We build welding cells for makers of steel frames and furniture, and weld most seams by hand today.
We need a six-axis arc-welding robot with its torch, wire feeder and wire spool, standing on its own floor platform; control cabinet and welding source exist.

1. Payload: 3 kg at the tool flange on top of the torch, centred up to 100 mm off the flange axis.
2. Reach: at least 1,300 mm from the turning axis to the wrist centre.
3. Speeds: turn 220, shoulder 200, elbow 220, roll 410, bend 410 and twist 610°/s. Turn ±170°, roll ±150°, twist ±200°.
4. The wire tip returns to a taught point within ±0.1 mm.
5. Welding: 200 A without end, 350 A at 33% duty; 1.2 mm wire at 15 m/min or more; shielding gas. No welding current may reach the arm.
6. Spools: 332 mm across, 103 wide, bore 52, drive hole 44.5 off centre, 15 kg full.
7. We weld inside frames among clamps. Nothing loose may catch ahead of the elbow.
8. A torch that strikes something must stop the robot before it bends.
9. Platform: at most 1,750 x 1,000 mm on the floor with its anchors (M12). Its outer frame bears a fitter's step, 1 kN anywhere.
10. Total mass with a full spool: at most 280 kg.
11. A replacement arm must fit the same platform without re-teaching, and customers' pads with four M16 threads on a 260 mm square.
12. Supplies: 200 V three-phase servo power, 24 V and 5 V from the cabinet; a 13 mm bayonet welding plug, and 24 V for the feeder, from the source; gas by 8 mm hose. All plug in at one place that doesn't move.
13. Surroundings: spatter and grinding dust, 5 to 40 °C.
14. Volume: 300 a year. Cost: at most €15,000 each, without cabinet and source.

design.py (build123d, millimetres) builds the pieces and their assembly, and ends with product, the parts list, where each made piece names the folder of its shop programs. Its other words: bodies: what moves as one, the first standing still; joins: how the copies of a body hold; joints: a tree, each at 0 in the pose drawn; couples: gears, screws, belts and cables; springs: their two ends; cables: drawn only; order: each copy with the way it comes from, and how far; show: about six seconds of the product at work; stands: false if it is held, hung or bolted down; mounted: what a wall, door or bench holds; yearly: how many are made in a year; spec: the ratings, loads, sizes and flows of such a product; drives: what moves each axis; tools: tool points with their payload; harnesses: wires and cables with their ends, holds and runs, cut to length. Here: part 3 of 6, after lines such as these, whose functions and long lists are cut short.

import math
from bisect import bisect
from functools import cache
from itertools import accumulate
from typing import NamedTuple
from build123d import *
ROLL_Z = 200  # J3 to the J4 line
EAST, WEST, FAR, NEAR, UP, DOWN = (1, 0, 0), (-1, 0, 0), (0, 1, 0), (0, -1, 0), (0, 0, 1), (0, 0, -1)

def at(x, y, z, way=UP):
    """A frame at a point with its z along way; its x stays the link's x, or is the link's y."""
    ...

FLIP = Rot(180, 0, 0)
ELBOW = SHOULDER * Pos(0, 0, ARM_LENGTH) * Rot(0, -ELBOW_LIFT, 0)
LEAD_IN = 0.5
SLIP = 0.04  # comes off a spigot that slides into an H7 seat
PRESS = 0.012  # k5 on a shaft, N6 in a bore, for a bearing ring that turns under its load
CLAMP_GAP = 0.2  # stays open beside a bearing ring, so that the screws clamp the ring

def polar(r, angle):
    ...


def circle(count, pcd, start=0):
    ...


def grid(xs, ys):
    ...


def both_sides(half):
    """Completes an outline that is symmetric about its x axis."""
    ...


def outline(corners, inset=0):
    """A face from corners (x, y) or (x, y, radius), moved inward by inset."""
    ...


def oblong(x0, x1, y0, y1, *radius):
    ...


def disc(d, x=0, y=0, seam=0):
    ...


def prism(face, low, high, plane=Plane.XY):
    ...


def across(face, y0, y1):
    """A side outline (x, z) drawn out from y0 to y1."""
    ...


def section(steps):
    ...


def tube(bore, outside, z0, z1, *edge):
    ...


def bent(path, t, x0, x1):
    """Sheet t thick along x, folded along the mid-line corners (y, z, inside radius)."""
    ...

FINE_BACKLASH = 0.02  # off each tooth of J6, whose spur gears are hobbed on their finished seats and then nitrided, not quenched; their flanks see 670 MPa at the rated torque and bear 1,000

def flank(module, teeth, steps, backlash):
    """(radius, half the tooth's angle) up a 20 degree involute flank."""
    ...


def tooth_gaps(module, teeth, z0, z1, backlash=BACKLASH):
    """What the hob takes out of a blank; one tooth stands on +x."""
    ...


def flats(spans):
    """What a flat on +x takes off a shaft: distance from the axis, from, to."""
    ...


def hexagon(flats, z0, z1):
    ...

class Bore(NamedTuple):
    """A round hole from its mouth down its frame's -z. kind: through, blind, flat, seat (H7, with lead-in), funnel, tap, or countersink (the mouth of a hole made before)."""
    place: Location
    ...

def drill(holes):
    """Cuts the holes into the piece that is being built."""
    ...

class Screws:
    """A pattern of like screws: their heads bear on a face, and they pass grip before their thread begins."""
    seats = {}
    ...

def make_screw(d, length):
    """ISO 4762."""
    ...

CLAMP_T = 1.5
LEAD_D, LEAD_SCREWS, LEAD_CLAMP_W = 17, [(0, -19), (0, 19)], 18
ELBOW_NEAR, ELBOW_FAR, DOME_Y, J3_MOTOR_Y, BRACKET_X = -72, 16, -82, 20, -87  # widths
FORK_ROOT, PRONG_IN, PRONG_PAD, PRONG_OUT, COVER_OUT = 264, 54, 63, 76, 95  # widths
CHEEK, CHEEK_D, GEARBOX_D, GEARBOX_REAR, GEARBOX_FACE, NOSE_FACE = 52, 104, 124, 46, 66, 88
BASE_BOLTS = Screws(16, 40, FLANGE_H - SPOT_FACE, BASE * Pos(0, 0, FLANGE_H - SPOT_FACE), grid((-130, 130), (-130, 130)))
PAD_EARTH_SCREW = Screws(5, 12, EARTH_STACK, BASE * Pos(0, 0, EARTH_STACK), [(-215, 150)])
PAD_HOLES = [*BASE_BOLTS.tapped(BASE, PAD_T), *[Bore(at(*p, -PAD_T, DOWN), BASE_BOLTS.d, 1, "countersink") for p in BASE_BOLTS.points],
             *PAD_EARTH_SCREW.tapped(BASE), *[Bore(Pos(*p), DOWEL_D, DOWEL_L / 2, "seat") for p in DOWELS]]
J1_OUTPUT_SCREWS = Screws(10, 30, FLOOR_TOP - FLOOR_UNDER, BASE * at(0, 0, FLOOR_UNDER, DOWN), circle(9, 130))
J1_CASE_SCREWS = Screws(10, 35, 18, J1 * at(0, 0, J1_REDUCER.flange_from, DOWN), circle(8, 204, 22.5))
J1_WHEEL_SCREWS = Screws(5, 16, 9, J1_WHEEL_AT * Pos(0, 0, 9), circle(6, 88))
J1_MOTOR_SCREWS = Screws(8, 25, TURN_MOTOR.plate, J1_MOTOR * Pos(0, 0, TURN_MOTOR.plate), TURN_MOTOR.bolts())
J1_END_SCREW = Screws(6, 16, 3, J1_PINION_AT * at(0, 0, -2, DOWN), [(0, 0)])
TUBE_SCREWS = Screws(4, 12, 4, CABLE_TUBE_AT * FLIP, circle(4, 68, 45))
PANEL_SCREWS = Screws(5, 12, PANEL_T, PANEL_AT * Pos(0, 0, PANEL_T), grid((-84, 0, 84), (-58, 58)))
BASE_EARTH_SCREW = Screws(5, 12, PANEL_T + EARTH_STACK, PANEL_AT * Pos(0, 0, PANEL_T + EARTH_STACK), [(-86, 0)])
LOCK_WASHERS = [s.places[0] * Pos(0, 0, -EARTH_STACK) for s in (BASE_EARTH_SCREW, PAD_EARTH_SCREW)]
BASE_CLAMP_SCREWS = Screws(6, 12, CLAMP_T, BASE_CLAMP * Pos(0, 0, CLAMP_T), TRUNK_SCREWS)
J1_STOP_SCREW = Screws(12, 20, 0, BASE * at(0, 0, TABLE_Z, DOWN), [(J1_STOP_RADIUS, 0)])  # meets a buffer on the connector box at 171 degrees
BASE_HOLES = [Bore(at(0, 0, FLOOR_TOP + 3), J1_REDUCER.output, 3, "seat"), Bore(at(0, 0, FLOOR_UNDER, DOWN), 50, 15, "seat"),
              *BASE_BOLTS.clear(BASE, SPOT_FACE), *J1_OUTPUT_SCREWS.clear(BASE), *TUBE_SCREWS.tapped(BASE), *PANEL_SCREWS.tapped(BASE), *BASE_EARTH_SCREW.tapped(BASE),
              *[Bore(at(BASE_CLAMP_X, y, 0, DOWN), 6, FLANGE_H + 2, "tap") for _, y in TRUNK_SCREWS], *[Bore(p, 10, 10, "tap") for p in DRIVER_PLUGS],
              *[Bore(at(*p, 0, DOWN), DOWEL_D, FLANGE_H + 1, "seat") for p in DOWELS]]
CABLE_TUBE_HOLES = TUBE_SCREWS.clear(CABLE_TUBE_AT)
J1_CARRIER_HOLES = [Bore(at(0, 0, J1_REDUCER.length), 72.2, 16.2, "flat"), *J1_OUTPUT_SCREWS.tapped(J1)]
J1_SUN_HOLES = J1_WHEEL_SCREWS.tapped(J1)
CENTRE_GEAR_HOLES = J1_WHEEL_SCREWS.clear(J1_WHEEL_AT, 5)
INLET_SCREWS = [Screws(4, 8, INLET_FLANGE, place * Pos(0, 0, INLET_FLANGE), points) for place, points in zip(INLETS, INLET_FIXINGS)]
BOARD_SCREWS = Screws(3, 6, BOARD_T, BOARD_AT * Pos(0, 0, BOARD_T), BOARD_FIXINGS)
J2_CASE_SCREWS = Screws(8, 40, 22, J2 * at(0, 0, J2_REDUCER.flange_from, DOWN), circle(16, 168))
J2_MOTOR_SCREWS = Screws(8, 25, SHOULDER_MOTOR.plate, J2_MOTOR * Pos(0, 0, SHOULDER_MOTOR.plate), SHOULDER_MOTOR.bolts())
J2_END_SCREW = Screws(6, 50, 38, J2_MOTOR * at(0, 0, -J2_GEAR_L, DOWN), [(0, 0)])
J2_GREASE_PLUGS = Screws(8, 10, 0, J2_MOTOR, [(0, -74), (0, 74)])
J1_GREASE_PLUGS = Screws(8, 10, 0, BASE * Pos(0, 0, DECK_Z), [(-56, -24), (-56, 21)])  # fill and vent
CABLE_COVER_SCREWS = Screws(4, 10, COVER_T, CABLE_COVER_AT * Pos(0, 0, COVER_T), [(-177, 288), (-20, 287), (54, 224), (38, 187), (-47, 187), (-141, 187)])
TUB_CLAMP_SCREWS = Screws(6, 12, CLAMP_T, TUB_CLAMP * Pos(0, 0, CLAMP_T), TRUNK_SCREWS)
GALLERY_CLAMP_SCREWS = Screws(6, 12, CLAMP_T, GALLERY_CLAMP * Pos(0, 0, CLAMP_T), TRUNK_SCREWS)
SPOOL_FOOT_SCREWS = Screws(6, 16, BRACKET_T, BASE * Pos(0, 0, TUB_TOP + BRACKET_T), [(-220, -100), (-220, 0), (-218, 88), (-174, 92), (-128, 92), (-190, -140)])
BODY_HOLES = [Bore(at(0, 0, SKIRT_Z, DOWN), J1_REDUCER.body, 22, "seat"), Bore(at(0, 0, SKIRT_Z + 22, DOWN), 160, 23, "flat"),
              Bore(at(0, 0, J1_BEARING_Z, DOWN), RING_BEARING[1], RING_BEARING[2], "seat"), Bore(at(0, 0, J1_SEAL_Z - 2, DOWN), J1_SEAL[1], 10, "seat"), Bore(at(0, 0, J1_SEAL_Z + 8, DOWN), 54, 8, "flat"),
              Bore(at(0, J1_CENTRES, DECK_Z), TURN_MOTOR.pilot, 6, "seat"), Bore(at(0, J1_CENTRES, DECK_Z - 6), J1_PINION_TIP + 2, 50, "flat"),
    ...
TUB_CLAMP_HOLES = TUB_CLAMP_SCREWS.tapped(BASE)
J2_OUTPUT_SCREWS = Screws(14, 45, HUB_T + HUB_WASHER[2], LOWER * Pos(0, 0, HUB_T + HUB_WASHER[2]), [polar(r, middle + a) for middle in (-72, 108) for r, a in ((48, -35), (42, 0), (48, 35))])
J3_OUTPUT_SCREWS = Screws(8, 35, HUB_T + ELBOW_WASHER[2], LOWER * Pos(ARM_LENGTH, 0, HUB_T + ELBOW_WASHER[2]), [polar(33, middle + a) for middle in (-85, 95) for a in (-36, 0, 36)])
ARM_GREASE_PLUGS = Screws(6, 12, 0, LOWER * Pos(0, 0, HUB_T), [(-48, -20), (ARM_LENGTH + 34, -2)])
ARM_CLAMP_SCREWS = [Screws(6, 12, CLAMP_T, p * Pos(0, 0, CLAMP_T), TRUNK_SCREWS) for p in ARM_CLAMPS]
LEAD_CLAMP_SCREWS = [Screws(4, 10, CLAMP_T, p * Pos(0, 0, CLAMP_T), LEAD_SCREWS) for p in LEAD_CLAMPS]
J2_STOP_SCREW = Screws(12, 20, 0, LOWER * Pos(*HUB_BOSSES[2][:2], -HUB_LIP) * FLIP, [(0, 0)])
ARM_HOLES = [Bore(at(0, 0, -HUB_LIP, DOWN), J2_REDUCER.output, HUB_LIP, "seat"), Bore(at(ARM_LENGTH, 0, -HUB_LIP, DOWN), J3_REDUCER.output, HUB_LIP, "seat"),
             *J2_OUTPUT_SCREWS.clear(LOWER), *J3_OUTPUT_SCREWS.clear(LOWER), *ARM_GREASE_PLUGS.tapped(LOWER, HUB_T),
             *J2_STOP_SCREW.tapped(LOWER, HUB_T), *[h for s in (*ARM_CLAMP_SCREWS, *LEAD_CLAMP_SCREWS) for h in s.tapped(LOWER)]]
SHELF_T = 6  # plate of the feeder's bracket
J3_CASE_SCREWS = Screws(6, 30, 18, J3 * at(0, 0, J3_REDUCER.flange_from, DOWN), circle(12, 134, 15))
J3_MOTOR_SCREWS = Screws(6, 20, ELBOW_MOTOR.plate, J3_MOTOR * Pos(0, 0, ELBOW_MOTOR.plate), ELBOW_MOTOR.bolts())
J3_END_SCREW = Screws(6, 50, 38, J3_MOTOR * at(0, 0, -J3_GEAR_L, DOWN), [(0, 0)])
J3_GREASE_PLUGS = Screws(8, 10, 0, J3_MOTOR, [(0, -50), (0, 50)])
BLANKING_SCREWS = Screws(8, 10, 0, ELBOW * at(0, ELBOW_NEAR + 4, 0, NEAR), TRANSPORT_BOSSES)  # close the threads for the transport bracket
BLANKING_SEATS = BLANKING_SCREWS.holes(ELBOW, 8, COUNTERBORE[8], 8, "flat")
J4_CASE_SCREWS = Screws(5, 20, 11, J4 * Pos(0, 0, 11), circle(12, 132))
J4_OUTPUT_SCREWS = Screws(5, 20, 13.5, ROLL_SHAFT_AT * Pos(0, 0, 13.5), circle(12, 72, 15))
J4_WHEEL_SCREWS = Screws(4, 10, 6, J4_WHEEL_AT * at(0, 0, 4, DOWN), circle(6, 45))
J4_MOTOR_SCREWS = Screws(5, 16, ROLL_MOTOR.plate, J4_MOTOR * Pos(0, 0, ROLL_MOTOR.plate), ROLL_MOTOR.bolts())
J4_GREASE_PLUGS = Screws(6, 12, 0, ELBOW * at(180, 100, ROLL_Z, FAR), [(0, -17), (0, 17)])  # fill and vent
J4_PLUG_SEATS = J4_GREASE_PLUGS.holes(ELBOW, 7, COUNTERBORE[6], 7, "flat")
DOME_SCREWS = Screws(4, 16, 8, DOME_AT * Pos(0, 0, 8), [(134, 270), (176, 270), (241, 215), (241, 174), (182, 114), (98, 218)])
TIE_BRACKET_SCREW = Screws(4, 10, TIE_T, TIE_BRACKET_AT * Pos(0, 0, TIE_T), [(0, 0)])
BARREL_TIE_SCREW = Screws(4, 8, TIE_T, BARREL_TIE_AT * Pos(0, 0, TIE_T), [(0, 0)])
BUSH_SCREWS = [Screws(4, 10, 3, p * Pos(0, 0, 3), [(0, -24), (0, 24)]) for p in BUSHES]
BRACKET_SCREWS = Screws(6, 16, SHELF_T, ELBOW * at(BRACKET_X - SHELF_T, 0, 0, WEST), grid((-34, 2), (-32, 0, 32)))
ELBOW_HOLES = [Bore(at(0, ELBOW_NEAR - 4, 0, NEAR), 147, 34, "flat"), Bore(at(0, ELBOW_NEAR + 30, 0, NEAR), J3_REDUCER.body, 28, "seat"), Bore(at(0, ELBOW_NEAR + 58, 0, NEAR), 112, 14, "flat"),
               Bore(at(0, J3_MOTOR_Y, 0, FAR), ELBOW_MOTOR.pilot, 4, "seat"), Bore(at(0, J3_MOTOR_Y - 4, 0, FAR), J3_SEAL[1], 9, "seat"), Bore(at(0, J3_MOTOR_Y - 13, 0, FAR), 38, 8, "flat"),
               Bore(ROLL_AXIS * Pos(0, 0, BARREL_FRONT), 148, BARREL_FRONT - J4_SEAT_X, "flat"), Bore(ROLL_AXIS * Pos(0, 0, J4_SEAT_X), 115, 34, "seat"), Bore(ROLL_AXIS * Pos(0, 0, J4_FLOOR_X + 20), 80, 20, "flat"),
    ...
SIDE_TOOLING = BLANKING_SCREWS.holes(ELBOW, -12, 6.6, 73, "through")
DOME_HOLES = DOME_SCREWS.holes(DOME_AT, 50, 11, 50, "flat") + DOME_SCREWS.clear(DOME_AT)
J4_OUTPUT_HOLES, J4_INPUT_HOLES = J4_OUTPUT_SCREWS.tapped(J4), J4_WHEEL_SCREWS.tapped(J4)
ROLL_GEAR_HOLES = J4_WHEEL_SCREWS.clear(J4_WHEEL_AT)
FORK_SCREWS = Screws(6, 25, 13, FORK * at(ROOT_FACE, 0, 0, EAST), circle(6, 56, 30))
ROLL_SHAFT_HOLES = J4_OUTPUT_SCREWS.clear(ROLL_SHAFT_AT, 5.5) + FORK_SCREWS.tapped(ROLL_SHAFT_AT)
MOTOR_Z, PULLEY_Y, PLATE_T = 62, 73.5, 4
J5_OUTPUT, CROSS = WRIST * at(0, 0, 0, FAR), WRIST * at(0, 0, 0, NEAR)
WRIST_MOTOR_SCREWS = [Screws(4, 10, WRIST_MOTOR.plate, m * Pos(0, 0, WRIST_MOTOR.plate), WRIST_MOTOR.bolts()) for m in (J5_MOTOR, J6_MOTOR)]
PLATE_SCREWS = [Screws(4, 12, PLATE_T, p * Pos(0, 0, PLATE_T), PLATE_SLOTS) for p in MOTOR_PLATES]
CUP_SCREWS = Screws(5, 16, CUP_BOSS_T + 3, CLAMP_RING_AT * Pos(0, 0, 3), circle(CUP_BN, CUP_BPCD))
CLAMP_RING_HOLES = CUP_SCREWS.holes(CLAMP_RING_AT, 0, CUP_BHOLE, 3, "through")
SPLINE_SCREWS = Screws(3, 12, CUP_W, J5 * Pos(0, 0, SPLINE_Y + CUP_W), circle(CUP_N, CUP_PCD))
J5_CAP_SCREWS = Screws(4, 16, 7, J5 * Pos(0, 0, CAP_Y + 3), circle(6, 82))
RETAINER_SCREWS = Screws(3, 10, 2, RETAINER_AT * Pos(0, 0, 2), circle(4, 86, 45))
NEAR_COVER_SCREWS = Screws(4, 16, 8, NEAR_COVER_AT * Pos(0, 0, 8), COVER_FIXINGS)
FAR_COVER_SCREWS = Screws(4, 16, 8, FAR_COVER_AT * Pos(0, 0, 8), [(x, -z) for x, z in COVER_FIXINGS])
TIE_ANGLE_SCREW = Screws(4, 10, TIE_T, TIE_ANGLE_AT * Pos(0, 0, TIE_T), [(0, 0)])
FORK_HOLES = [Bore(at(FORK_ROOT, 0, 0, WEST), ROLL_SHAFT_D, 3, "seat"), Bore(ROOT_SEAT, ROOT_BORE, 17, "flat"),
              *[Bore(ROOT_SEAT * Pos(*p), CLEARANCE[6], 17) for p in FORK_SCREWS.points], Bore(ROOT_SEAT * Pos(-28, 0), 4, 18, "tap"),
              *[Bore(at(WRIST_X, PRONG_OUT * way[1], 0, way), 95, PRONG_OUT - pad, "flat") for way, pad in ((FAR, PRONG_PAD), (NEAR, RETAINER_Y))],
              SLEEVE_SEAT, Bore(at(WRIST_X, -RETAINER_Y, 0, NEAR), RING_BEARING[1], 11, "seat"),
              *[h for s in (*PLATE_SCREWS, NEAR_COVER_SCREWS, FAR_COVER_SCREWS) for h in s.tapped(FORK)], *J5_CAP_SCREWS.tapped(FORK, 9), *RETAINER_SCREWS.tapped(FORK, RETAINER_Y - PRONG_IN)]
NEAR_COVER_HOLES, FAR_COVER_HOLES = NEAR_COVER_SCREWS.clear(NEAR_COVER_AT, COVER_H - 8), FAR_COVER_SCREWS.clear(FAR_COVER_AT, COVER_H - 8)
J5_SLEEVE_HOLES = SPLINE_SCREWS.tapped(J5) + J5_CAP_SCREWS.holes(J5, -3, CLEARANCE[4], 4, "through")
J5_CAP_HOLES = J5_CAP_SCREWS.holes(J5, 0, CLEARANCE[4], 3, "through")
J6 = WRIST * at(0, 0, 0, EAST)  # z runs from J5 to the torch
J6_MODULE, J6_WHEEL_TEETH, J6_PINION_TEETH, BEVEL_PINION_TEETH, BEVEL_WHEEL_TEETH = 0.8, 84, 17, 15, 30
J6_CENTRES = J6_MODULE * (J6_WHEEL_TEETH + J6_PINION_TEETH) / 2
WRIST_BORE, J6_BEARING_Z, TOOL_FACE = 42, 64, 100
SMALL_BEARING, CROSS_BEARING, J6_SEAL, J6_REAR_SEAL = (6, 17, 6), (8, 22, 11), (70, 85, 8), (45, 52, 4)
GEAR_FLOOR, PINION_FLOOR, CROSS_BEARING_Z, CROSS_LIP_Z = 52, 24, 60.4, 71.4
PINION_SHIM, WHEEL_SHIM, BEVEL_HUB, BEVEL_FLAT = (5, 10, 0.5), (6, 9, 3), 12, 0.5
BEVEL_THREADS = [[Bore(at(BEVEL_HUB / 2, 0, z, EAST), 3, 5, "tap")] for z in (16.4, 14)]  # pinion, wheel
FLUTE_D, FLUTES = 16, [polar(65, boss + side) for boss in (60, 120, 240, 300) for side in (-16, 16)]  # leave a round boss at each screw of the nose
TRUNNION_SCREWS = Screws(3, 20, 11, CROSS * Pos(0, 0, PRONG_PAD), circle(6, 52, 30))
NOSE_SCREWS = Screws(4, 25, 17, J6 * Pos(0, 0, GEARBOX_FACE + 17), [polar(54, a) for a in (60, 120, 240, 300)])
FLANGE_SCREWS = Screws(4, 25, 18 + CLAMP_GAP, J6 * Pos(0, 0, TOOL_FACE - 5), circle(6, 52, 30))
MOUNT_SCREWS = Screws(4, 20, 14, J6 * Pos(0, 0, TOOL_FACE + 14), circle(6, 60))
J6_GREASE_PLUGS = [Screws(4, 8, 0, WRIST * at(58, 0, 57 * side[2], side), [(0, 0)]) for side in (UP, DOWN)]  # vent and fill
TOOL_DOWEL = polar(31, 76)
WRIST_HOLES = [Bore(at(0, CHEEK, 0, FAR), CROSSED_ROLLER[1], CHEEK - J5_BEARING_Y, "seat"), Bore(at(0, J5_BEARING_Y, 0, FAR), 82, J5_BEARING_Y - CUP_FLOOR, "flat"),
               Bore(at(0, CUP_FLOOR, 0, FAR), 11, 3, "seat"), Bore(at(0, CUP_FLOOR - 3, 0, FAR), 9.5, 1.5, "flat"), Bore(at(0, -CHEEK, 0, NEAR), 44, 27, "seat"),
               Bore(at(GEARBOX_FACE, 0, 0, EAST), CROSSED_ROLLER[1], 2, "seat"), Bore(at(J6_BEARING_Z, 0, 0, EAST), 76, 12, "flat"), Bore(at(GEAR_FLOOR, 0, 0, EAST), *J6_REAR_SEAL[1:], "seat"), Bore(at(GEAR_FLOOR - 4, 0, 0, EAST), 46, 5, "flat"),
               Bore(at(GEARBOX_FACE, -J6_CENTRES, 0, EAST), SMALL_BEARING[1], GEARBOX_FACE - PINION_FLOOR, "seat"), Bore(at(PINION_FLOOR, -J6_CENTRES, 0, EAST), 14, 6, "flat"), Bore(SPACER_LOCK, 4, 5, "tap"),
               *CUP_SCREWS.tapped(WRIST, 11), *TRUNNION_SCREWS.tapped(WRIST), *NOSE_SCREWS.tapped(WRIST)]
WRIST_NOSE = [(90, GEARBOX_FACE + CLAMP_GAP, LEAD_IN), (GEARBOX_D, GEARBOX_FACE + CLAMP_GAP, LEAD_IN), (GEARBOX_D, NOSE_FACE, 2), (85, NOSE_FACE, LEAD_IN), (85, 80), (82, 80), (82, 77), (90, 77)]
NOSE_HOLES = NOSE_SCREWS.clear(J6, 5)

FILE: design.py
TRUNNION = [(28, 49), (44 - SLIP, 49, LEAD_IN), (44 - SLIP, CHEEK), (65, CHEEK), (65, 53), (60, 53), (60, PRONG_PAD, LEAD_IN), (30, PRONG_PAD), (30, 72.6, LEAD_IN), (17, 72.6), (17, CROSS_LIP_Z),
            (CROSS_BEARING[1] - PRESS, CROSS_LIP_Z), (CROSS_BEARING[1] - PRESS, 56, LEAD_IN), (28, 56)]
TRUNNION_HOLES = [*TRUNNION_SCREWS.clear(CROSS), Bore(at(-30, 0, J6_CENTRES + BEVEL_THREADS[0][0].place.position.Z, WEST), 4, 22)]  # the key reaches the pinion's set screw through the cross hole
CROSS_SHAFT = [(0, 50), (5, 50, 0.3), (5, CROSS_BEARING_Z + CLAMP_GAP), (8, CROSS_BEARING_Z + CLAMP_GAP, 0.3), (8, CROSS_LIP_Z), (11, CROSS_LIP_Z), (11, PULLEY_Y), (8, PULLEY_Y), (8, 88.5, 0.3), (0, 88.5)]
CROSS_SHAFT_FLATS = [(PINION_SHIM[0] / 2 - BEVEL_FLAT, 50, CROSS_BEARING_Z), (3.5, 83, 88.5)]
J6_PINION_TIP, J6_WHEEL_TIP = J6_MODULE * (J6_PINION_TEETH + 2), J6_MODULE * (J6_WHEEL_TEETH + 2)
J6_PINION = [(0, 6), (6, 6, 0.3), (6, 52), (8, 52), (8, 53), (J6_PINION_TIP, 53), (J6_PINION_TIP, 62), (0, 62)]
J6_PINION_FLATS = [(WHEEL_SHIM[0] / 2 - BEVEL_FLAT, 6, PINION_FLOOR - 2)]
# Touches the outer rings only; the set screw in its groove keeps the lower one on the bore's shoulder
PINION_SPACER = [(8, 30.5), (14, 30.5), (14, 30), (17 - SLIP, 30, 0.3), (17 - SLIP, 36), (13 - SLIP, 36), (13 - SLIP, 40), (17 - SLIP, 40), (17 - SLIP, 46, 0.3), (14, 46), (14, 45.5), (8, 45.5)]
HOLLOW_SHAFT = [(WRIST_BORE, 47, 0.6), (J6_REAR_SEAL[0], 47, LEAD_IN), (J6_REAR_SEAL[0], 54), (J6_WHEEL_TIP, 54), (J6_WHEEL_TIP, 62), (64.6, 62), (64.6, J6_BEARING_Z), (60, J6_BEARING_Z),
                (60, 77 - CLAMP_GAP, LEAD_IN), (46 - SLIP, 77 - CLAMP_GAP), (46 - SLIP, 79, 0.3), (WRIST_BORE, 79)]
HOLLOW_SHAFT_HOLES = FLANGE_SCREWS.tapped(J6)
TOOL_FLANGE = [(WRIST_BORE, 79.5), (46, 79.5), (46, 77, 0.3), (70, 77, 1), (70, TOOL_FACE, LEAD_IN), (WRIST_BORE, TOOL_FACE, LEAD_IN)]
TOOL_FLANGE_HOLES = [*FLANGE_SCREWS.clear(J6, 5), *MOUNT_SCREWS.tapped(J6), Bore(at(*TOOL_DOWEL, TOOL_FACE), 4, 6, "seat")]


def make_wrist_nose():
    with BuildPart() as nose:
        revolve(section(WRIST_NOSE), Axis.Z)
        Box(2 * CHEEK, 2 * GEARBOX_D, 4 * NOSE_FACE, mode=Mode.INTERSECT)
        add([prism(disc(FLUTE_D, *p), GEARBOX_FACE, NOSE_FACE) for p in FLUTES], mode=Mode.SUBTRACT)
        drill(NOSE_HOLES)
    return nose.part


def make_trunnion():
    with BuildPart() as trunnion:
        revolve(section(TRUNNION), Axis.Z)
        drill(TRUNNION_HOLES)
    return trunnion.part

def make_cross_shaft():
    with BuildPart() as shaft:
        revolve(section(CROSS_SHAFT), Axis.Z)
        add(flats(CROSS_SHAFT_FLATS), mode=Mode.SUBTRACT)
    return shaft.part


def make_j6_pinion():
    with BuildPart() as pinion:
        revolve(section(J6_PINION), Axis.Z)
        add(flats(J6_PINION_FLATS), mode=Mode.SUBTRACT)
        add(tooth_gaps(J6_MODULE, J6_PINION_TEETH, 53, 62, FINE_BACKLASH), mode=Mode.SUBTRACT)
    return pinion.part


def make_pinion_spacer():
    with BuildPart() as spacer:
        revolve(section(PINION_SPACER), Axis.Z)
    return spacer.part


def make_hollow_shaft():
    with BuildPart() as shaft:
        revolve(section(HOLLOW_SHAFT), Axis.Z)
        drill(HOLLOW_SHAFT_HOLES)
        add(tooth_gaps(J6_MODULE, J6_WHEEL_TEETH, 54, 62, FINE_BACKLASH), mode=Mode.SUBTRACT)
    return shaft.part


def make_tool_flange():
    with BuildPart() as flange:
        revolve(section(TOOL_FLANGE), Axis.Z)
        drill(TOOL_FLANGE_HOLES)
    return flange.part


def make_bevel_gear(teeth, mate, bore, back, holes):
    """A stock straight bevel gear with a D-bore, with the apex of its pitch cone at the origin."""
    cone, r, z = math.atan2(teeth, mate), J6_MODULE * teeth / 2, J6_MODULE * mate / 2
    toe, virtual = 0.72, teeth / math.cos(cone)
    heel = lambda high, y: Vector(r + high * math.cos(cone), y, z - high * math.sin(cone))
    side = [(x - J6_MODULE * virtual / 2, y) for x, y in (polar(*p) for p in flank(J6_MODULE, virtual, 3, FINE_BACKLASH))]
    corners = [heel(*p) for p in both_sides([(side[0][0] - 0.3, side[0][1]), *side])]
    tooth = Solid.make_loft([Wire.make_polygon([p * k for p in corners]) for k in (toe + 0.005, 0.995)], ruled=True)
    root = heel(-1.25 * J6_MODULE, 0)
    rim = max(2 * root.X, BEVEL_HUB)
    with BuildPart() as gear:
        revolve(section([(bore, toe * root.Z), (2 * toe * root.X, toe * root.Z), (2 * root.X, root.Z), (rim, root.Z + 1.6), *[(BEVEL_HUB, root.Z + 1.6)] * (rim > BEVEL_HUB), (BEVEL_HUB, back, 1), (bore, back)]), Axis.Z)
        with PolarLocations(0, teeth):
            add(tooth)
        add(prism(outline(oblong(bore / 2 - BEVEL_FLAT, bore / 2 + 0.2, -2, 2)), toe * root.Z, back))
        drill(holes)
    return gear.part


# ---------------------------------------------------------------- Torch, along the J6 axis
# Only the middle is live: power socket, sensor core, neck conductor, tip holder and contact tip. All that can be touched is insulated from it, and the mount insulates that from the arm
MOUNT_FACE, SENSOR_REAR, SENSOR_FRONT, NECK_CORNER = 122, 190, 262, 372
NECK_D, NECK_ANGLE, NECK_RADIUS, NECK_REACH = 16, 23, 70, 64
NECK_END = J6 * Pos(0, 0, NECK_CORNER) * Rot(NECK_ANGLE, 0, 0) * Pos(0, 0, NECK_REACH)
NECK_SETBACK = NECK_RADIUS * math.tan(math.radians(NECK_ANGLE / 2))
NECK_START, NECK_SEAT, CORE_END = 254, NECK_D + SLIP, 250
# The neck's three tubes: outside, bore, start, and length past NECK_END
OUTER_TUBE, SLEEVING, CONDUCTOR = (NECK_D, 12, NECK_START, 15), (12, 10, NECK_START, 15), (10, 6, 228, 26)
CONDUCTOR_TAPER_L, CONDUCTOR_TAPER_ANGLE = 1.5, 20  # ISO 3601-2 lead-in for the sensor's O-ring; it ends short of the contact band
CONDUCTOR_TAPER_DROP = CONDUCTOR_TAPER_L * math.tan(math.radians(CONDUCTOR_TAPER_ANGLE))
KEY_W, KEY_L = 4, 6  # the sensor's key clocks the neck
STRUT_W = 20
SENSOR_FLAT = -19
STRUT = [(-20, MOUNT_FACE), (-37, MOUNT_FACE), (-44, 130, 4), (-44, 198, 4), (-27, 224, 2), (SENSOR_FLAT, 224), (SENSOR_FLAT, 194), (-33, 188, 4.5), (-33, 138, 4.5), (-20, 136, 2)]
FOOT_WASHER, FOOT_SEAT = (4.3, 9, 0.8), 10
STRUT_FOOT_SCREWS = Screws(4, 20, MOUNT_FACE - TOOL_FACE - FOOT_SEAT + FOOT_WASHER[2], J6 * at(0, 0, TOOL_FACE + FOOT_SEAT - FOOT_WASHER[2], DOWN), [(-5.8, 27.5), (5.8, 27.5)])
STRUT_HEAD_SCREWS = Screws(4, 10, 5.5, J6 * at(0, SENSOR_FLAT - 5.5, 0, NEAR), [(0, 203), (0, 215)])
# Two pins in each joint of the strut take the moment up to the sensor's trip, 18 N m
DOWEL_HALF = 4
SENSOR_DOWELS = [at(x, SENSOR_FLAT, z, NEAR) for x, z in ((-5, 198), (5, 220))]
# The sensor's second pin is a diamond: its lands stand across the line of the pins, and the holes' distance may be off by 0.045 either way
DIAMOND_HEAD, DIAMOND_LAND = 3.97, 1.2
DIAMOND_AT = SENSOR_DOWELS[1] * Rot(0, 0, (SENSOR_DOWELS[1].position - SENSOR_DOWELS[0].position).get_angle(Vector(EAST)))
STRUT_DOWELS = [Pos(0, y, MOUNT_FACE) for y in (-23, -32)]
# A shell on the mount covers the lead from the swivel to the sensor's switch, and laps over the switch
SHELL_FOOT_T, SHELL_END = 4, 204
SHELL_SCREWS = Screws(4, 12, SHELL_FOOT_T, J6 * Pos(0, 0, MOUNT_FACE + SHELL_FOOT_T), [(-25, 16.5), (25, 16.5)])
MOUNT_REAR, MOUNT_BORE = 84, 36
TORCH_MOUNT = [(MOUNT_BORE, MOUNT_REAR, 1), (WRIST_BORE - SLIP, MOUNT_REAR, LEAD_IN), (WRIST_BORE - SLIP, TOOL_FACE), (72, TOOL_FACE, LEAD_IN), (72, MOUNT_FACE, 1), (MOUNT_BORE, MOUNT_FACE, 1)]


def dowel_seats(places, d, side=Location()):
    return [Bore(p * side, d, DOWEL_HALF + 1, "seat") for p in places]


MOUNT_HOLES = [*MOUNT_SCREWS.clear(J6, 8), *SHELL_SCREWS.tapped(J6), *STRUT_FOOT_SCREWS.holes(J6, FOOT_SEAT - FOOT_WASHER[2], 10, FOOT_SEAT, "flat"), *STRUT_FOOT_SCREWS.clear(J6),
               Bore(at(*TOOL_DOWEL, TOOL_FACE, DOWN), 4, 5, "seat"), *dowel_seats(STRUT_DOWELS, 3)]
STRUT_HOLES = [*STRUT_FOOT_SCREWS.tapped(J6), *STRUT_HEAD_SCREWS.clear(J6, 19.5), *dowel_seats(SENSOR_DOWELS, 4, FLIP), *dowel_seats(STRUT_DOWELS, 3, FLIP)]
SENSOR = [(20, 194), (30, 194), (30, SENSOR_REAR), (42, SENSOR_REAR, 2), (42, 226, 2), (35, 226), (35, 245), (30, 245), (30, SENSOR_FRONT, 1), (NECK_SEAT, SENSOR_FRONT, LEAD_IN), (NECK_SEAT, NECK_START), (20, NECK_START)]
# Socket and swivel each end in a power stud: the shoulder carries the current, an O-ring on the plain spigot seals in a counterbore, and the thread lies beyond it.
WIRE_BORE, STUD_SPIGOT, STUD_GROOVE, STUD_RELIEF, STUD_RING, STUD_RING_Z, STUD_SEAT_L = 5, 13, 10.6, 9.4, (10, 1.5), 3, 6


def power_stud(z):
    return [(d, z + up, *edge) for d, up, *edge in [(STUD_SPIGOT - SLIP, 0), (STUD_SPIGOT - SLIP, STUD_RING_Z - 1), (STUD_GROOVE, STUD_RING_Z - 1), (STUD_GROOVE, STUD_RING_Z + 1), (STUD_SPIGOT - SLIP, STUD_RING_Z + 1),
                                                    (STUD_SPIGOT - SLIP, 5.5), (STUD_RELIEF, 5.5), (STUD_RELIEF, 9.5), (12, 9.5), (12, 21, 1), (WIRE_BORE, 21)]]


def stud_seat(z):
    return [(WIRE_BORE, z + STUD_SEAT_L), (STUD_SPIGOT, z + STUD_SEAT_L), (STUD_SPIGOT, z + 1.2), (STUD_SPIGOT + 1, z)]


def stud_thread(z):
    return [Bore(at(0, 0, z + STUD_SEAT_L, DOWN), 12, 18, "tap")]


# Inside the sensor
SENSOR_INSULATOR = [(22, SENSOR_REAR), (30, SENSOR_REAR), (30, 194), (20, 194), (20, NECK_START), (10.4, NECK_START), (10.4, CORE_END), (16, CORE_END), (16, 192), (22, 192)]
BAND_Z, CONTACT_BAND, NECK_RING_Z = 230, (CONDUCTOR[0] - 0.08, 11.4, 13), 246
SENSOR_CORE = [*stud_seat(SENSOR_REAR), (22, SENSOR_REAR), (22, 192), (16, 192), (16, CORE_END), (10.2, CORE_END, LEAD_IN), (10.2, NECK_RING_Z + 1), (12.4, NECK_RING_Z + 1), (12.4, NECK_RING_Z - 1), (10.2, NECK_RING_Z - 1),
               (10.2, BAND_Z + CONTACT_BAND[2]), (CONTACT_BAND[1], BAND_Z + CONTACT_BAND[2]), (CONTACT_BAND[1], BAND_Z), (10.2, BAND_Z), (10.2, 227), (WIRE_BORE, 227)]
SENSOR_HOLES, CORE_HOLES = STRUT_HEAD_SCREWS.tapped(J6) + dowel_seats(SENSOR_DOWELS, 4), stud_thread(SENSOR_REAR)
SWITCH_MOUTH = at(3, 25.5, 198, DOWN)
SOCKET_REAR, SOCKET_D = 152, 24
POWER_SOCKET = [*stud_seat(SOCKET_REAR), (SOCKET_D, SOCKET_REAR, LEAD_IN), (SOCKET_D, SENSOR_REAR, 1), *power_stud(SENSOR_REAR)]
SOCKET_THREAD, SPANNER_HOLES = stud_thread(SOCKET_REAR), [Bore(at(SOCKET_D / 2, 0, 183, EAST), 4, 5, "blind")]
# The torch cable ends in a swivel, so that J6 doesn't twist it: the housing turns with the torch, and the cable keeps the stem still.
CORE_HOSE, CRIMP_D, STEM_REAR, CAN_D, CAN_Z, CAN_FLATS = (6, 8), 16, 84, 35.6, (98, 113), 32


def cable_tail(z, way):
    """The hose lies on a barb; the copper is laid round it, and the sleeve is swaged over both."""
    return [(d, z + way * deep) for d, deep in [(WIRE_BORE, 2), (CORE_HOSE[0], 2), (CORE_HOSE[0] + 0.6, 5), (CORE_HOSE[0], 5), (CORE_HOSE[0] + 0.6, 8), (CORE_HOSE[0], 8), (CORE_HOSE[0], 10), (10, 10), (10, 20), (13.2, 20), (13.2, 0)]]


SWIVEL_STEM = [*cable_tail(STEM_REAR, 1), (CRIMP_D, STEM_REAR, LEAD_IN), (CRIMP_D, 108), (20, 108), (20, 111), (CRIMP_D, 111), (CRIMP_D, 146, LEAD_IN), (WIRE_BORE, 146)]
SWIVEL_HOUSING = [(WIRE_BORE, 146.2), (CRIMP_D + 0.06, 146.2), (CRIMP_D + 0.06, 111.05), (20.2, 111.05), (20.2, 107.95), (CRIMP_D + 0.06, 107.95), (CRIMP_D + 0.06, CAN_Z[0]), (CAN_D, CAN_Z[0], 1), (CAN_D, CAN_Z[1], LEAD_IN),
                  (SOCKET_D - 0.5, CAN_Z[1]), (SOCKET_D - 0.5, SOCKET_REAR, LEAD_IN), *power_stud(SOCKET_REAR)]
SLIP_RING_LEAD = at(0, 16, CAN_Z[1])
SOCKET_SLEEVE, SLEEVE_CLIP_Z = tube(SOCKET_D - 0.08, 28, 114, SENSOR_REAR, LEAD_IN), 180
COLLAR, COLLAR_Z, COLLAR_STEP, COLLAR_SLIT = oblong(-14, 22, -18, 14, 4), (321, 345), 333, 1.6
NECK_SCREWS = Screws(4, 25, 18 + COLLAR_SLIT / 2, J6 * at(0, -18, 0, NEAR), [(16, 327), (16, 339)])  # one shuts the collar on the body, one on the neck
COLLAR_HOLES = [Bore(at(0, 0, COLLAR_Z[0], DOWN), 22, COLLAR_STEP - COLLAR_Z[0], "seat"), Bore(Pos(0, 0, COLLAR_Z[1]), NECK_SEAT, COLLAR_Z[1] - COLLAR_STEP + 1, "seat"), *NECK_SCREWS.clear(J6), *NECK_SCREWS.tapped(J6)]
TORCH_BODY = [(16.1, SENSOR_FRONT), (27, SENSOR_FRONT, LEAD_IN), (27, 272), (22 - SLIP, 272), (22 - SLIP, COLLAR_STEP - 0.5, LEAD_IN), (16.1, COLLAR_STEP - 0.5)]
UNION_NUT = [(30, 247, LEAD_IN), (45, 247, 2), (45, 280, 2), (22.2, 280), (22.2, 272), (28.4, 272), (28.4, 265), (30, 265)]
NUT_FLATS = 41
TORCH_SLEEVE = [(22, 280, LEAD_IN), (38, 280, 1), (38, 298, 2), (34, 298), (34, 308, 2), (28, 308), (26, 321), (22, 321)]
# The holder screws onto the conductor with M10 x 1; seat and nozzle screw onto the outer tube with M16 x 1
TIP_FUNNEL = 5.9  # leads the liner in
TIP_HOLDER = [(10, 18), (13, 18, 0.3), (13, 31), (9, 33), (9, 46, 0.3), (6, 46), (6, 37), (5, 37), (5, 30.8), (TIP_FUNNEL, 30), (9, 30), (9, 27.5), (10, 27.5)]
GAS_HOLES = [Bore(Rot(0, 0, turn) * at(4.5, 0, 35, EAST), 2.2, 3) for turn in range(0, 360, 90)]
INSULATOR = [(10.2, 15), (14.8, 15), (14.8, 31), (13.2, 31), (13.2, 18), (10.2, 18)]
NOZZLE_SEAT = [(NECK_D, -3), (17.4, -3), (19, 2), (19, 5), (NECK_D, 5)]
NOZZLE_SEAM = (18.4, 44.5, 45.5)
NOZZLE = [(NECK_D, 5), (19, 5, 0.3), (19, 70), (17, 78), (15, 78), (15, 17), (NECK_D, 17)]


def make_torch_mount():
    with BuildPart() as mount:
        revolve(section(TORCH_MOUNT), Axis.Z)
        drill(MOUNT_HOLES)
    return mount.part


def make_lead_shell():
    with BuildPart() as shell:
        add(prism(outline([(-11, 13), (11, 13), (11, 34, 2), (-11, 34, 2)]), MOUNT_FACE, SHELL_END))
        add(prism(outline(oblong(-30, 30, 12, 21, 3)), MOUNT_FACE, MOUNT_FACE + SHELL_FOOT_T))
        add(prism(outline(oblong(-9, 9, 0, 32)), MOUNT_FACE - 1, SHELL_END + 1), mode=Mode.SUBTRACT)
        add(prism(disc(43), SENSOR_REAR - 1, SHELL_END + 1), mode=Mode.SUBTRACT)  # stays clear of the sensor
        drill(SHELL_SCREWS.clear(J6))
    return shell.part


def make_torch_strut():
    with BuildPart() as strut:
        with BuildSketch(Plane.YZ):
            add(outline(STRUT))
        extrude(amount=STRUT_W / 2, both=True)
        drill(STRUT_HOLES)
    return strut.part


def make_diamond_pin(d, half, head, land):
    """A round shank above z = 0; below it the head, relieved at 30 degrees to two lands on y."""
    side, crest = land / 2, math.sqrt(head ** 2 - land ** 2) / 2
    relief = outline([(side, -crest), (side + crest * math.tan(math.radians(30)), 0), (side, crest), (head, crest), (head, -crest)])
    with BuildPart() as pin:
        revolve(section([(0, -half), (head, -half, 0.1 * d), (head, 0), (d, 0), (d, half, 0.05 * d), (0, half)]), Axis.Z)
        add([Rot(0, 0, turn) * prism(relief, -half, 0) for turn in (0, 180)], mode=Mode.SUBTRACT)
    return pin.part


def make_shock_sensor():
    with BuildPart() as sensor:
        revolve(section(SENSOR), Axis.Z)
        add(prism(outline(oblong(-12, 12, -25, SENSOR_FLAT)), SENSOR_REAR, 226), mode=Mode.SUBTRACT)
        add(prism(outline(oblong(-8, 8, 15, 30, 3)), 198, 224))  # switch housing
        add(at(-5.5, 24.5, 211, WEST) * make_screw(5, 4))  # its cover screw
        add(prism(outline(oblong(OUTER_TUBE[1] / 2 + 0.2, 9, (0.01 - KEY_W) / 2, (KEY_W - 0.01) / 2)), NECK_START, NECK_START + KEY_L))
        drill(SENSOR_HOLES)
    return sensor.part


def make_sensor_insulator():
    with BuildPart() as bush:
        revolve(section(SENSOR_INSULATOR), Axis.Z)
    return bush.part


def make_sensor_core():
    with BuildPart() as core:
        revolve(section(SENSOR_CORE), Axis.Z)
        drill(CORE_HOLES)
    return core.part


def make_power_socket():
    with BuildPart() as socket:
        revolve(section(POWER_SOCKET), Axis.Z)
        drill(SOCKET_THREAD + SPANNER_HOLES)
    return socket.part


def make_swivel_housing():
    """With the contact bands and gas seal in its barrel, and two slip rings for the shock sensor in its insulated can."""
    with BuildPart() as housing:
        revolve(section(SWIVEL_HOUSING), Axis.Z)
        Box(CAN_FLATS, 2 * CAN_D, 4 * SOCKET_REAR, mode=Mode.INTERSECT)
    return housing.part


def make_swivel_stem():
    with BuildPart() as stem:
        revolve(section(SWIVEL_STEM), Axis.Z)
    return stem.part


def make_socket_sleeve():
    with BuildPart() as sleeve:
        revolve(section(SOCKET_SLEEVE), Axis.Z)
    return sleeve.part


def make_sleeve_clip():
    """A band with two ears and its screw."""
    with BuildPart() as clip:
        revolve(section(tube(28, 30, -6, 6)), Axis.Z)
        add(prism(outline(oblong(-4, 4, 14, 21)), -6, 6))
        add(prism(outline(oblong(-1, 1, 0, 21)), -6, 6), mode=Mode.SUBTRACT)
        add(at(-4, 18, 0, WEST) * make_screw(3, 10))
    return clip.part


def make_torch_body():
    with BuildPart() as body:
        revolve(section(TORCH_BODY), Axis.Z)
    return body.part


def make_union_nut():
    with BuildPart() as nut:
        revolve(section(UNION_NUT), Axis.Z)
        add(hexagon(NUT_FLATS, 247, 280), mode=Mode.INTERSECT)
    return nut.part


def make_torch_sleeve():
    with BuildPart() as sleeve:
        revolve(section(TORCH_SLEEVE), Axis.Z)
    return sleeve.part


def make_neck_collar():
    with BuildPart() as collar:
        add(prism(outline(COLLAR), *COLLAR_Z))
        drill(COLLAR_HOLES)
        add(prism(outline(oblong(0, 30, -COLLAR_SLIT / 2, COLLAR_SLIT / 2)), *COLLAR_Z), mode=Mode.SUBTRACT)
    return collar.part


def make_neck_tube(outside, bore, start, beyond):
    with BuildPart() as pipe:
        with BuildLine(Plane.YZ) as path:
            bend_end, tip = ((y, NECK_CORNER + z) for y, z in (polar(r, 90 + NECK_ANGLE) for r in (NECK_SETBACK, NECK_REACH + beyond)))
            Line((0, start), (0, NECK_CORNER - NECK_SETBACK))
            RadiusArc((0, NECK_CORNER - NECK_SETBACK), bend_end, -NECK_RADIUS)
            Line(bend_end, tip)
        with BuildSketch(Plane.XY.offset(start)):
            Circle(outside / 2)
            Circle(bore / 2, mode=Mode.SUBTRACT)
        sweep(path=path.wire())
    return pipe.part


def make_torch_neck():
    with BuildPart() as neck:
        add(make_neck_tube(*OUTER_TUBE))
        add(prism(outline(oblong(-KEY_W / 2, KEY_W / 2, NECK_START - KEY_W, NECK_START + KEY_L + KEY_W, KEY_W / 2)), 0, NECK_D, Plane.YZ), mode=Mode.SUBTRACT)
    return neck.part


def make_neck_conductor():
    with BuildPart() as conductor:
        add(make_neck_tube(*CONDUCTOR))
        rear = conductor.faces().sort_by(Axis.Z)[0]
        chamfer(rear.outer_wire().edges(), CONDUCTOR_TAPER_DROP, CONDUCTOR_TAPER_L, reference=rear)
    return conductor.part


def make_nozzle_seat():
    with BuildPart() as seat:
        revolve(section(NOZZLE_SEAT), Axis.Z)
    return seat.part


def make_tip_holder():
    with BuildPart() as holder:
        revolve(section(TIP_HOLDER), Axis.Z)
        drill(GAS_HOLES)
    return holder.part


def make_nozzle_insulator():
    with BuildPart() as bush:
        revolve(section(INSULATOR), Axis.Z)
    return bush.part


def make_nozzle():
    with BuildPart() as nozzle:
        revolve(section(NOZZLE), Axis.Z)
        revolve(section(tube(NOZZLE_SEAM[0], 20, *NOZZLE_SEAM[1:])), Axis.Z, mode=Mode.SUBTRACT)
    return nozzle.part


def make_contact_tip():
    with BuildPart() as tip:
        revolve(section([(1.4, 39.5), (3, 38), (6, 38, LEAD_IN), (6, 46), (8, 46), (8, 68), (4, 76), (1.4, 76)]), Axis.Z)
    return tip.part


# ---------------------------------------------------------------- Wire feeder, about the middle of its wire line; its width and all that lies inside
FEEDER_X = -129
FEEDER = ELBOW * Pos(FEEDER_X, 0, ROLL_Z)
CASE_HALF, CASE_NEAR, CASE_FAR, CASE_FLOOR, CASE_TOP, CASE_T, PLINTH_T = 106, -62, 102, -72, 78, 1.5, 16
SHELF_Z = ROLL_Z + CASE_FLOOR - PLINTH_T  # top of the bracket
WEB_Y = 40
WEB_MID, SHELF_MID, FOOT_MID, FOOT_BEND = WEB_Y + SHELF_T / 2, SHELF_Z - SHELF_T / 2, BRACKET_X - SHELF_T / 2, BRACKET_X - 2 * SHELF_T
LIP_MID, LIP_H = CASE_NEAR + SHELF_T / 2, 27  # long enough to lie across the brake's die
FEEDER_BRACKET = [(WEB_MID, -48), (WEB_MID, SHELF_MID, SHELF_T), (LIP_MID, SHELF_MID, SHELF_T), (LIP_MID, SHELF_Z - LIP_H)]
LIP_HOLES = [Bore(at(x, CASE_NEAR, SHELF_Z - 18, NEAR), 5, SHELF_T) for x in (-190, -125)]
BRACKET_FOOT = [(WEB_MID, FOOT_BEND - 0.5), (WEB_MID, FOOT_MID, SHELF_T), (-50, FOOT_MID)]
FOOT_TOP, FOOT_NOTCH_R = 55, 6  # the foot's upper edge runs on into the web's round notch, which relieves its bend
BRACKET_WEB = [(-250, 120), (-250, 70, 3), (-146, 46, 150), (-105, -46, 3), (FOOT_BEND, -46), (FOOT_BEND, FOOT_TOP), (-127, FOOT_TOP, FOOT_NOTCH_R), (-70, 82, 3), (-70, 120)]
LOUVRES, LOUVRE = grid((-61, 61), (50, 32, -16, -34, -52)), (64, 11, 4)  # length, width, height
LUGS, LUG_W, LUG_H, LUG_SHEET = [FEEDER * Pos(x, CASE_NEAR + 2, CASE_TOP) for x in (-68, 68)], 26, 15, 2
HOOD = [(CASE_NEAR - CASE_T / 2, CASE_FLOOR - 15), (CASE_NEAR - CASE_T / 2, CASE_TOP - CASE_T / 2, CASE_T), (CASE_FAR + CASE_T / 2, CASE_TOP - CASE_T / 2, CASE_T), (CASE_FAR + CASE_T / 2, CASE_FLOOR - 15)]
TRAY = [(-CASE_HALF + CASE_T / 2, CASE_TOP - 3), (-CASE_HALF + CASE_T / 2, CASE_FLOOR + CASE_T / 2, CASE_T), (CASE_HALF - CASE_T / 2, CASE_FLOOR + CASE_T / 2, CASE_T), (CASE_HALF - CASE_T / 2, CASE_TOP - 3)]
TRAY_AT = FEEDER * Rot(0, 0, 90)
FEED_PLATE_Y, FEED_PLATE_T = 18, 12
FEED = FEEDER * at(0, FEED_PLATE_Y, 0, NEAR)  # the feed plate's face: x along the wire, y up
AXLE_D, ROLL_BEARING, ROLL_SPACER = 8, (8, 22, 7), (8.1, 11, 2.4)
WIRE_D, ROLL_GAP = 1.2, 0.2  # the wire stands that far out of its groove
ROLL_D, ROLL_X, ROLL_TEETH, FEED_PINION_TEETH, GUIDE_X, ARM_PIVOT = 30, 22, 36, 20, 52, (10, 40)
PRESSURE_Y = (ROLL_D + WIRE_D) / 2
DRIVE_Y = PRESSURE_Y - ROLL_GAP - ROLL_D
FEED_DROP = math.sqrt(((ROLL_TEETH + FEED_PINION_TEETH) / 2) ** 2 - ROLL_X ** 2)

FEED_MESH = math.degrees(math.atan2(FEED_DROP, ROLL_X))
# Plate, rolls and guides are live. A flange, three bushes and the laminate pinion insulate the motor from them
INSULATOR_T, MOTOR_PILOT, INSULATOR_SEAT, BUSH_D, BUSH_COLLAR, BUSH_FLOOR = 2, 24, 30, 6, (11, 1.5), 4
FEED_PINION_AT = FEED * Pos(0, DRIVE_Y - FEED_DROP, -FEED_PLATE_T)
FEED_MOTOR_AT = FEED_PINION_AT * Pos(0, 0, -INSULATOR_T)
DRIVE_ROLLS = [FEED * Pos(way * ROLL_X, DRIVE_Y) * Rot(0, 0, way * (FEED_MESH * (1 + FEED_PINION_TEETH / ROLL_TEETH) + 180 / ROLL_TEETH)) for way in (-1, 1)]
PRESSURE_ROLLS = [FEED * Pos(way * ROLL_X, PRESSURE_Y, 11.9) for way in (-1, 1)]
PRESSURE_ARMS = [FEED * Pos(0, 0, 6) * Rot(0, turn, 0) for turn in (180, 0)]
ARM_PIVOTS = [FEED * Pos(way * ARM_PIVOT[0], ARM_PIVOT[1]) for way in (-1, 1)]
GUIDE_AT = FEED * Pos(-GUIDE_X, 0)
ROLL_BEARINGS = [*[roll * Pos(0, 0, z) for roll in DRIVE_ROLLS for z in (2.5, 15.5)], *[roll * Pos(0, 0, 2.5) for roll in PRESSURE_ROLLS]]
ROLL_SPACERS = [roll * Pos(0, 0, z) for rolls, axle in ((DRIVE_ROLLS, 25), (PRESSURE_ROLLS, 12)) for roll in rolls for z in (0.1, axle - 2.5)]  # the axle tightens on its shoulder
GUIDE_NOZZLES = [FEEDER * at(-side[0] * (GUIDE_X - 8), 0, 0, side) for side in (EAST, WEST)]
BOLT_Y, BOLT_L, BOLT_SLOT, ARM_TOP, ARM_MID = 20, 50, 6.6, 44, 6
BOLT_PIVOTS = [FEED * Pos(way * GUIDE_X, BOLT_Y) for way in (-1, 1)]
BOLT_SPACER, SPRING_WASHER, PRESSURE_SPRING = (6.1, 10, 2.5), (6.4, 11, 1.6), (7.2, 10.4, 14)  # bore, outside, fitted length
SPRING_SEATS = [FEEDER * Pos(way * GUIDE_X, FEED_PLATE_Y - ARM_MID, ARM_TOP + SPRING_WASHER[2]) for way in (-1, 1)]
WIRE_LINE = FEEDER * at(0, 0, 0, EAST)
INLET_AT = FEEDER * at(-CASE_HALF, 0, 0, WEST)
SPARE_ENTRY = FEEDER * at(-CASE_HALF, 48, 18, WEST)
VALVE_AT = FEEDER * at(CASE_T - CASE_HALF, -36, -54, EAST)
STUD_Y, STUD_Z, STUD_HOLE, STUD_FRONT, STUD_BACK = 70, -30, 14, 8, -10
FEEDER_STUD = FEEDER * at(CASE_HALF, STUD_Y, STUD_Z, EAST)
FEEDER_CLAMP = FEEDER * at(CASE_HALF, -30, -42, EAST)
TORCH_EXIT, CONTROL_ENTRY = FEEDER * at(CASE_HALF - CASE_T, 0, 0, EAST), FEEDER * at(CASE_HALF - CASE_T, 56, 20, EAST)

PLINTH_SCREWS = Screws(6, 20, SHELF_T, FEEDER * at(0, 0, CASE_FLOOR - PLINTH_T - SHELF_T, DOWN), [(-90, -18), (-90, 34), (20, 4), (20, 34)])  # 19 mm and more from the live plate
FEED_PLATE_SCREWS = Screws(5, 20, 9.5, FEEDER * at(0, FEED_PLATE_Y + FEED_PLATE_T / 2, CASE_FLOOR - 8, DOWN), [(-45, 0), (45, 0)])
TRAY_SCREWS = Screws(4, 10, CASE_T, FEEDER * Pos(0, 0, CASE_FLOOR + CASE_T), grid((-84, 84), (-14, 88)))
HOOD_SCREWS = [Screws(4, 10, CASE_T, FEEDER * at(0, y, CASE_FLOOR - 8, way), [(-78, 0), (78, 0)]) for y, way in ((CASE_NEAR - CASE_T, NEAR), (CASE_FAR + CASE_T, FAR))]
MOTOR_GRIP = INSULATOR_T + BUSH_FLOOR + BUSH_COLLAR[1]
FEED_MOTOR_SCREWS = Screws(4, 16, MOTOR_GRIP, FEED_MOTOR_AT * Pos(0, 0, MOTOR_GRIP), circle(3, 50, 90))
GUIDE_SCREWS = Screws(4, 16, FEED_PLATE_T - 2, GUIDE_AT * at(0, 0, 2 - FEED_PLATE_T, DOWN), [(0, 8), (0, 17)])
ADAPTOR_SCREWS = Screws(4, 16, FEED_PLATE_T - 2, FEED * at(0, 0, 2 - FEED_PLATE_T, DOWN), grid((49, 60), (-7, 22)))
MIDDLE_GUIDE_SCREWS = Screws(4, 16, FEED_PLATE_T - 2, FEED * at(0, 0, 2 - FEED_PLATE_T, DOWN), [(0, -6), (0, -15)])
FEEDER_CLAMP_SCREWS = Screws(4, 8, CLAMP_T + CASE_T, FEEDER_CLAMP * Pos(0, 0, CLAMP_T), LEAD_SCREWS)
CLAMP_NUTS = [FEEDER_CLAMP * at(*p, -CASE_T, DOWN) for p in LEAD_SCREWS]


def feeder_bracket_blank():
    with BuildPart() as bracket:
        add(bent(FEEDER_BRACKET, SHELF_T, -250, -70))
        add(across(outline(BRACKET_WEB), -100, 100), mode=Mode.INTERSECT)
        add(Rot(0, 90, 0) * bent(BRACKET_FOOT, SHELF_T, -FOOT_TOP, 46))
        drill(BRACKET_SCREWS.clear(ELBOW) + PLINTH_SCREWS.clear(ELBOW))
    return bracket.part


def make_feeder_bracket():
    with BuildPart() as bracket:
        add(feeder_bracket_blank())
        drill(LIP_HOLES)
    return bracket.part


PLINTH_HOLES = [*PLINTH_SCREWS.tapped(FEEDER, PLINTH_T), *FEED_PLATE_SCREWS.clear(FEEDER, 8), *[h for s in (TRAY_SCREWS, *HOOD_SCREWS) for h in s.tapped(FEEDER)]]


def make_feeder_plinth():
    """Insulates the live feed plate from the arm."""
    with BuildPart() as plinth:
        add(prism(outline(oblong(-CASE_HALF, CASE_HALF, CASE_NEAR, CASE_FAR)), CASE_FLOOR - PLINTH_T, CASE_FLOOR))
        drill(PLINTH_HOLES)
    return plinth.part


def make_feeder_tray():
    ports = [(INLET_AT, 16.5), (SPARE_ENTRY, 25), (VALVE_AT, 12.2), (FEEDER_STUD, STUD_HOLE + 0.2), (TORCH_EXIT * FLIP, 25), (CONTROL_ENTRY * FLIP, 25)]
    with BuildPart() as tray:
        add(bent(TRAY, CASE_T, CASE_NEAR + 0.5, CASE_FAR - 0.5))
        add(prism(outline(oblong(FEED_PLATE_Y - 5, FEED_PLATE_Y + FEED_PLATE_T + 5, -71, 71, 3)), CASE_FLOOR, CASE_FLOOR + CASE_T), mode=Mode.SUBTRACT)  # stays clear of the live plate
        drill([*TRAY_SCREWS.clear(TRAY_AT), *FEEDER_CLAMP_SCREWS.clear(TRAY_AT), *[Bore(TRAY_AT.inverse() * p, d, CASE_T) for p, d in ports]])
    return tray.part


def make_feeder_hood():
    length, width, height = LOUVRE
    face = at(0, CASE_NEAR - CASE_T, 0, NEAR)
    hood = prism(outline([(-width / 2, 0), (width / 2, 0), (-width / 2, height)]), -length / 2, length / 2, Plane.YZ) & across(outline([(-length / 2, 0), (length / 2, 0), (0, length / 2)]), -width, width)
    blunted = hood.solid().chamfer(0.3, None, hood.faces().sort_by(Axis.Y)[0].edges().sort_by(Axis.Z)[1:])  # roll-over of the cut edge
    with BuildPart() as case:
        add(bent(HOOD, CASE_T, -CASE_HALF, CASE_HALF))
        add([face * Pos(*p) * blunted for p in LOUVRES])
        add([face * Pos(*p, -CASE_T) * hood for p in LOUVRES], mode=Mode.SUBTRACT)
        drill([h for s in HOOD_SCREWS for h in s.clear(FEEDER)])
    return case.part


def make_hood_lug():
    with BuildPart() as lug:
        add(bent([(14, LUG_SHEET / 2), (0, LUG_SHEET / 2, LUG_SHEET), (0, LUG_H)], LUG_SHEET, -LUG_W / 2, LUG_W / 2))
        fillet(lug.edges().filter_by(Axis.Y).group_by(Axis.Z)[-1], 3)
        add(across(outline(oblong(-6, 6, 8, 12, 1)), -LUG_SHEET, LUG_SHEET), mode=Mode.SUBTRACT)
    return lug.part


FEED_PLATE = oblong(-66, 66, CASE_FLOOR, 50)
BUSH_SEATS = FEED_MOTOR_SCREWS.holes(FEED, INSULATOR_T + FEED_PLATE_T - MOTOR_GRIP, BUSH_COLLAR[0] + 1, FEED_PLATE_T - BUSH_FLOOR, "flat") + FEED_MOTOR_SCREWS.holes(FEED, -BUSH_COLLAR[1], BUSH_D + 0.2, BUSH_FLOOR, "through")
FEED_PLATE_HOLES = [Bore(FEED.inverse() * FEED_PINION_AT * Pos(0, 0, FEED_PLATE_T), INSULATOR_SEAT, FEED_PLATE_T + 1, "seat"), *BUSH_SEATS, *FEED_PLATE_SCREWS.holes(FEED, -8, 5, 14, "tap"),
                    *[Bore(FEED.inverse() * p, d, FEED_PLATE_T + 2, "tap") for d, places in ((6, DRIVE_ROLLS + ARM_PIVOTS), (5, BOLT_PIVOTS)) for p in places], *[h for s in (GUIDE_SCREWS, ADAPTOR_SCREWS, MIDDLE_GUIDE_SCREWS) for h in s.clear(FEED, 2)]]
WIRE_GUIDE, MIDDLE_GUIDE, GUIDE_H, GUIDE_BORE = oblong(-8, 8, -22, 10), oblong(-5, 5, -4, 19, 1), 26, 2
GUIDE_HOLES = [*GUIDE_SCREWS.tapped(GUIDE_AT), Bore(at(8, 0, FEED_PLATE_Y, EAST), 8, 18.5, "tap")]
MIDDLE_GUIDE_HOLES, MIDDLE_FUNNEL = MIDDLE_GUIDE_SCREWS.tapped(FEED), [Bore(at(-5, 0, FEED_PLATE_Y, WEST), GUIDE_BORE, 11, "funnel")]
GUIDE_FLATS, GUIDE_MOUTHS = 10, (5.5, 4)  # 60 degree cones at both ends
GUIDE_NOZZLE = [(GUIDE_MOUTHS[0], -7), (8, -7, LEAD_IN), (8, -2), (6.2, -2), (6.2, 0), (12, 0), (12, 4), (8, 4), (4.6, 13), (GUIDE_MOUTHS[1], 13), (GUIDE_BORE, 11.27), (GUIDE_BORE, -3.97)]
PRESSURE_ARM = [(2, 47, 6), (2, 32, 4), (14, 7, 6), (30, 7, 6), (38, 33, 6), (63, 33, 1), (63, 37, 2), (57, ARM_TOP, 2), (30, ARM_TOP, 10), (18, 47, 6)]
PRESSURE_ARM_HOLES = [Bore(Pos(*ARM_PIVOT, 5.9), AXLE_D + 0.1, 13, "seat"), Bore(Pos(ROLL_X, PRESSURE_Y, 5.9), 6, 14, "tap")]
ROLL_SEAT = ROLL_BEARING[1] - PRESS
DRIVE_ROLL = [(18, 9.5), (ROLL_SEAT, 9.5), (ROLL_SEAT, 1, LEAD_IN), (ROLL_TEETH + 2, 1), (ROLL_TEETH + 2, 9), (ROLL_D, 9), (ROLL_D, 23.5, LEAD_IN), (ROLL_SEAT, 23.5, LEAD_IN), (ROLL_SEAT, 15.5), (18, 15.5)]
GROOVE_ANGLE, GROOVE_FLOOR, GROOVE_DEPTH = 30, 0.8, 1.2  # wedges 1.2 wire
WIRE_GROOVE = [(ROLL_D - 2 * (GROOVE_DEPTH - up), FEED_PLATE_Y + side * (GROOVE_FLOOR / 2 + up * math.tan(math.radians(GROOVE_ANGLE / 2)))) for side, up in ((-1, GROOVE_DEPTH), (-1, 0), (1, 0), (1, GROOVE_DEPTH))]
PRESSURE_ROLL = [(18, 1.5), (ROLL_D, 1.5, LEAD_IN), (ROLL_D, 10.5, LEAD_IN), (ROLL_SEAT, 10.5, LEAD_IN), (ROLL_SEAT, 2.5), (18, 2.5)]
FEED_PINION = [(8, 3, 0.3), (17, 3, LEAD_IN), (17, 13), (FEED_PINION_TEETH + 2, 13), (FEED_PINION_TEETH + 2, 21), (8, 21, 0.3)]
FEED_SHAFT, FEED_PIN, FEED_PIN_AT = 8, (1.8, 3, 16), at(-8, 0, 8, EAST)
FEED_PINION_HOLES = [Bore(FEED_PIN_AT * Pos(0, 0, 16.5), FEED_PIN[1], 17)]
MOTOR_INSULATOR = [(MOTOR_PILOT, 0, LEAD_IN), (68, 0), (68, INSULATOR_T), (INSULATOR_SEAT - SLIP, INSULATOR_T), (INSULATOR_SEAT - SLIP, INSULATOR_T + 10, LEAD_IN), (MOTOR_PILOT, INSULATOR_T + 10)]
MOTOR_INSULATOR_HOLES = FEED_MOTOR_SCREWS.holes(FEED_MOTOR_AT, INSULATOR_T - MOTOR_GRIP, BUSH_D + 0.2, INSULATOR_T, "through")


def make_feed_plate():
    with BuildPart() as plate:
        extrude(outline(FEED_PLATE), -FEED_PLATE_T)
        drill(FEED_PLATE_HOLES)
    return plate.part


def make_wire_guide():
    with BuildPart() as guide:
        extrude(outline(WIRE_GUIDE), GUIDE_H)
        drill(GUIDE_HOLES)
    return guide.part
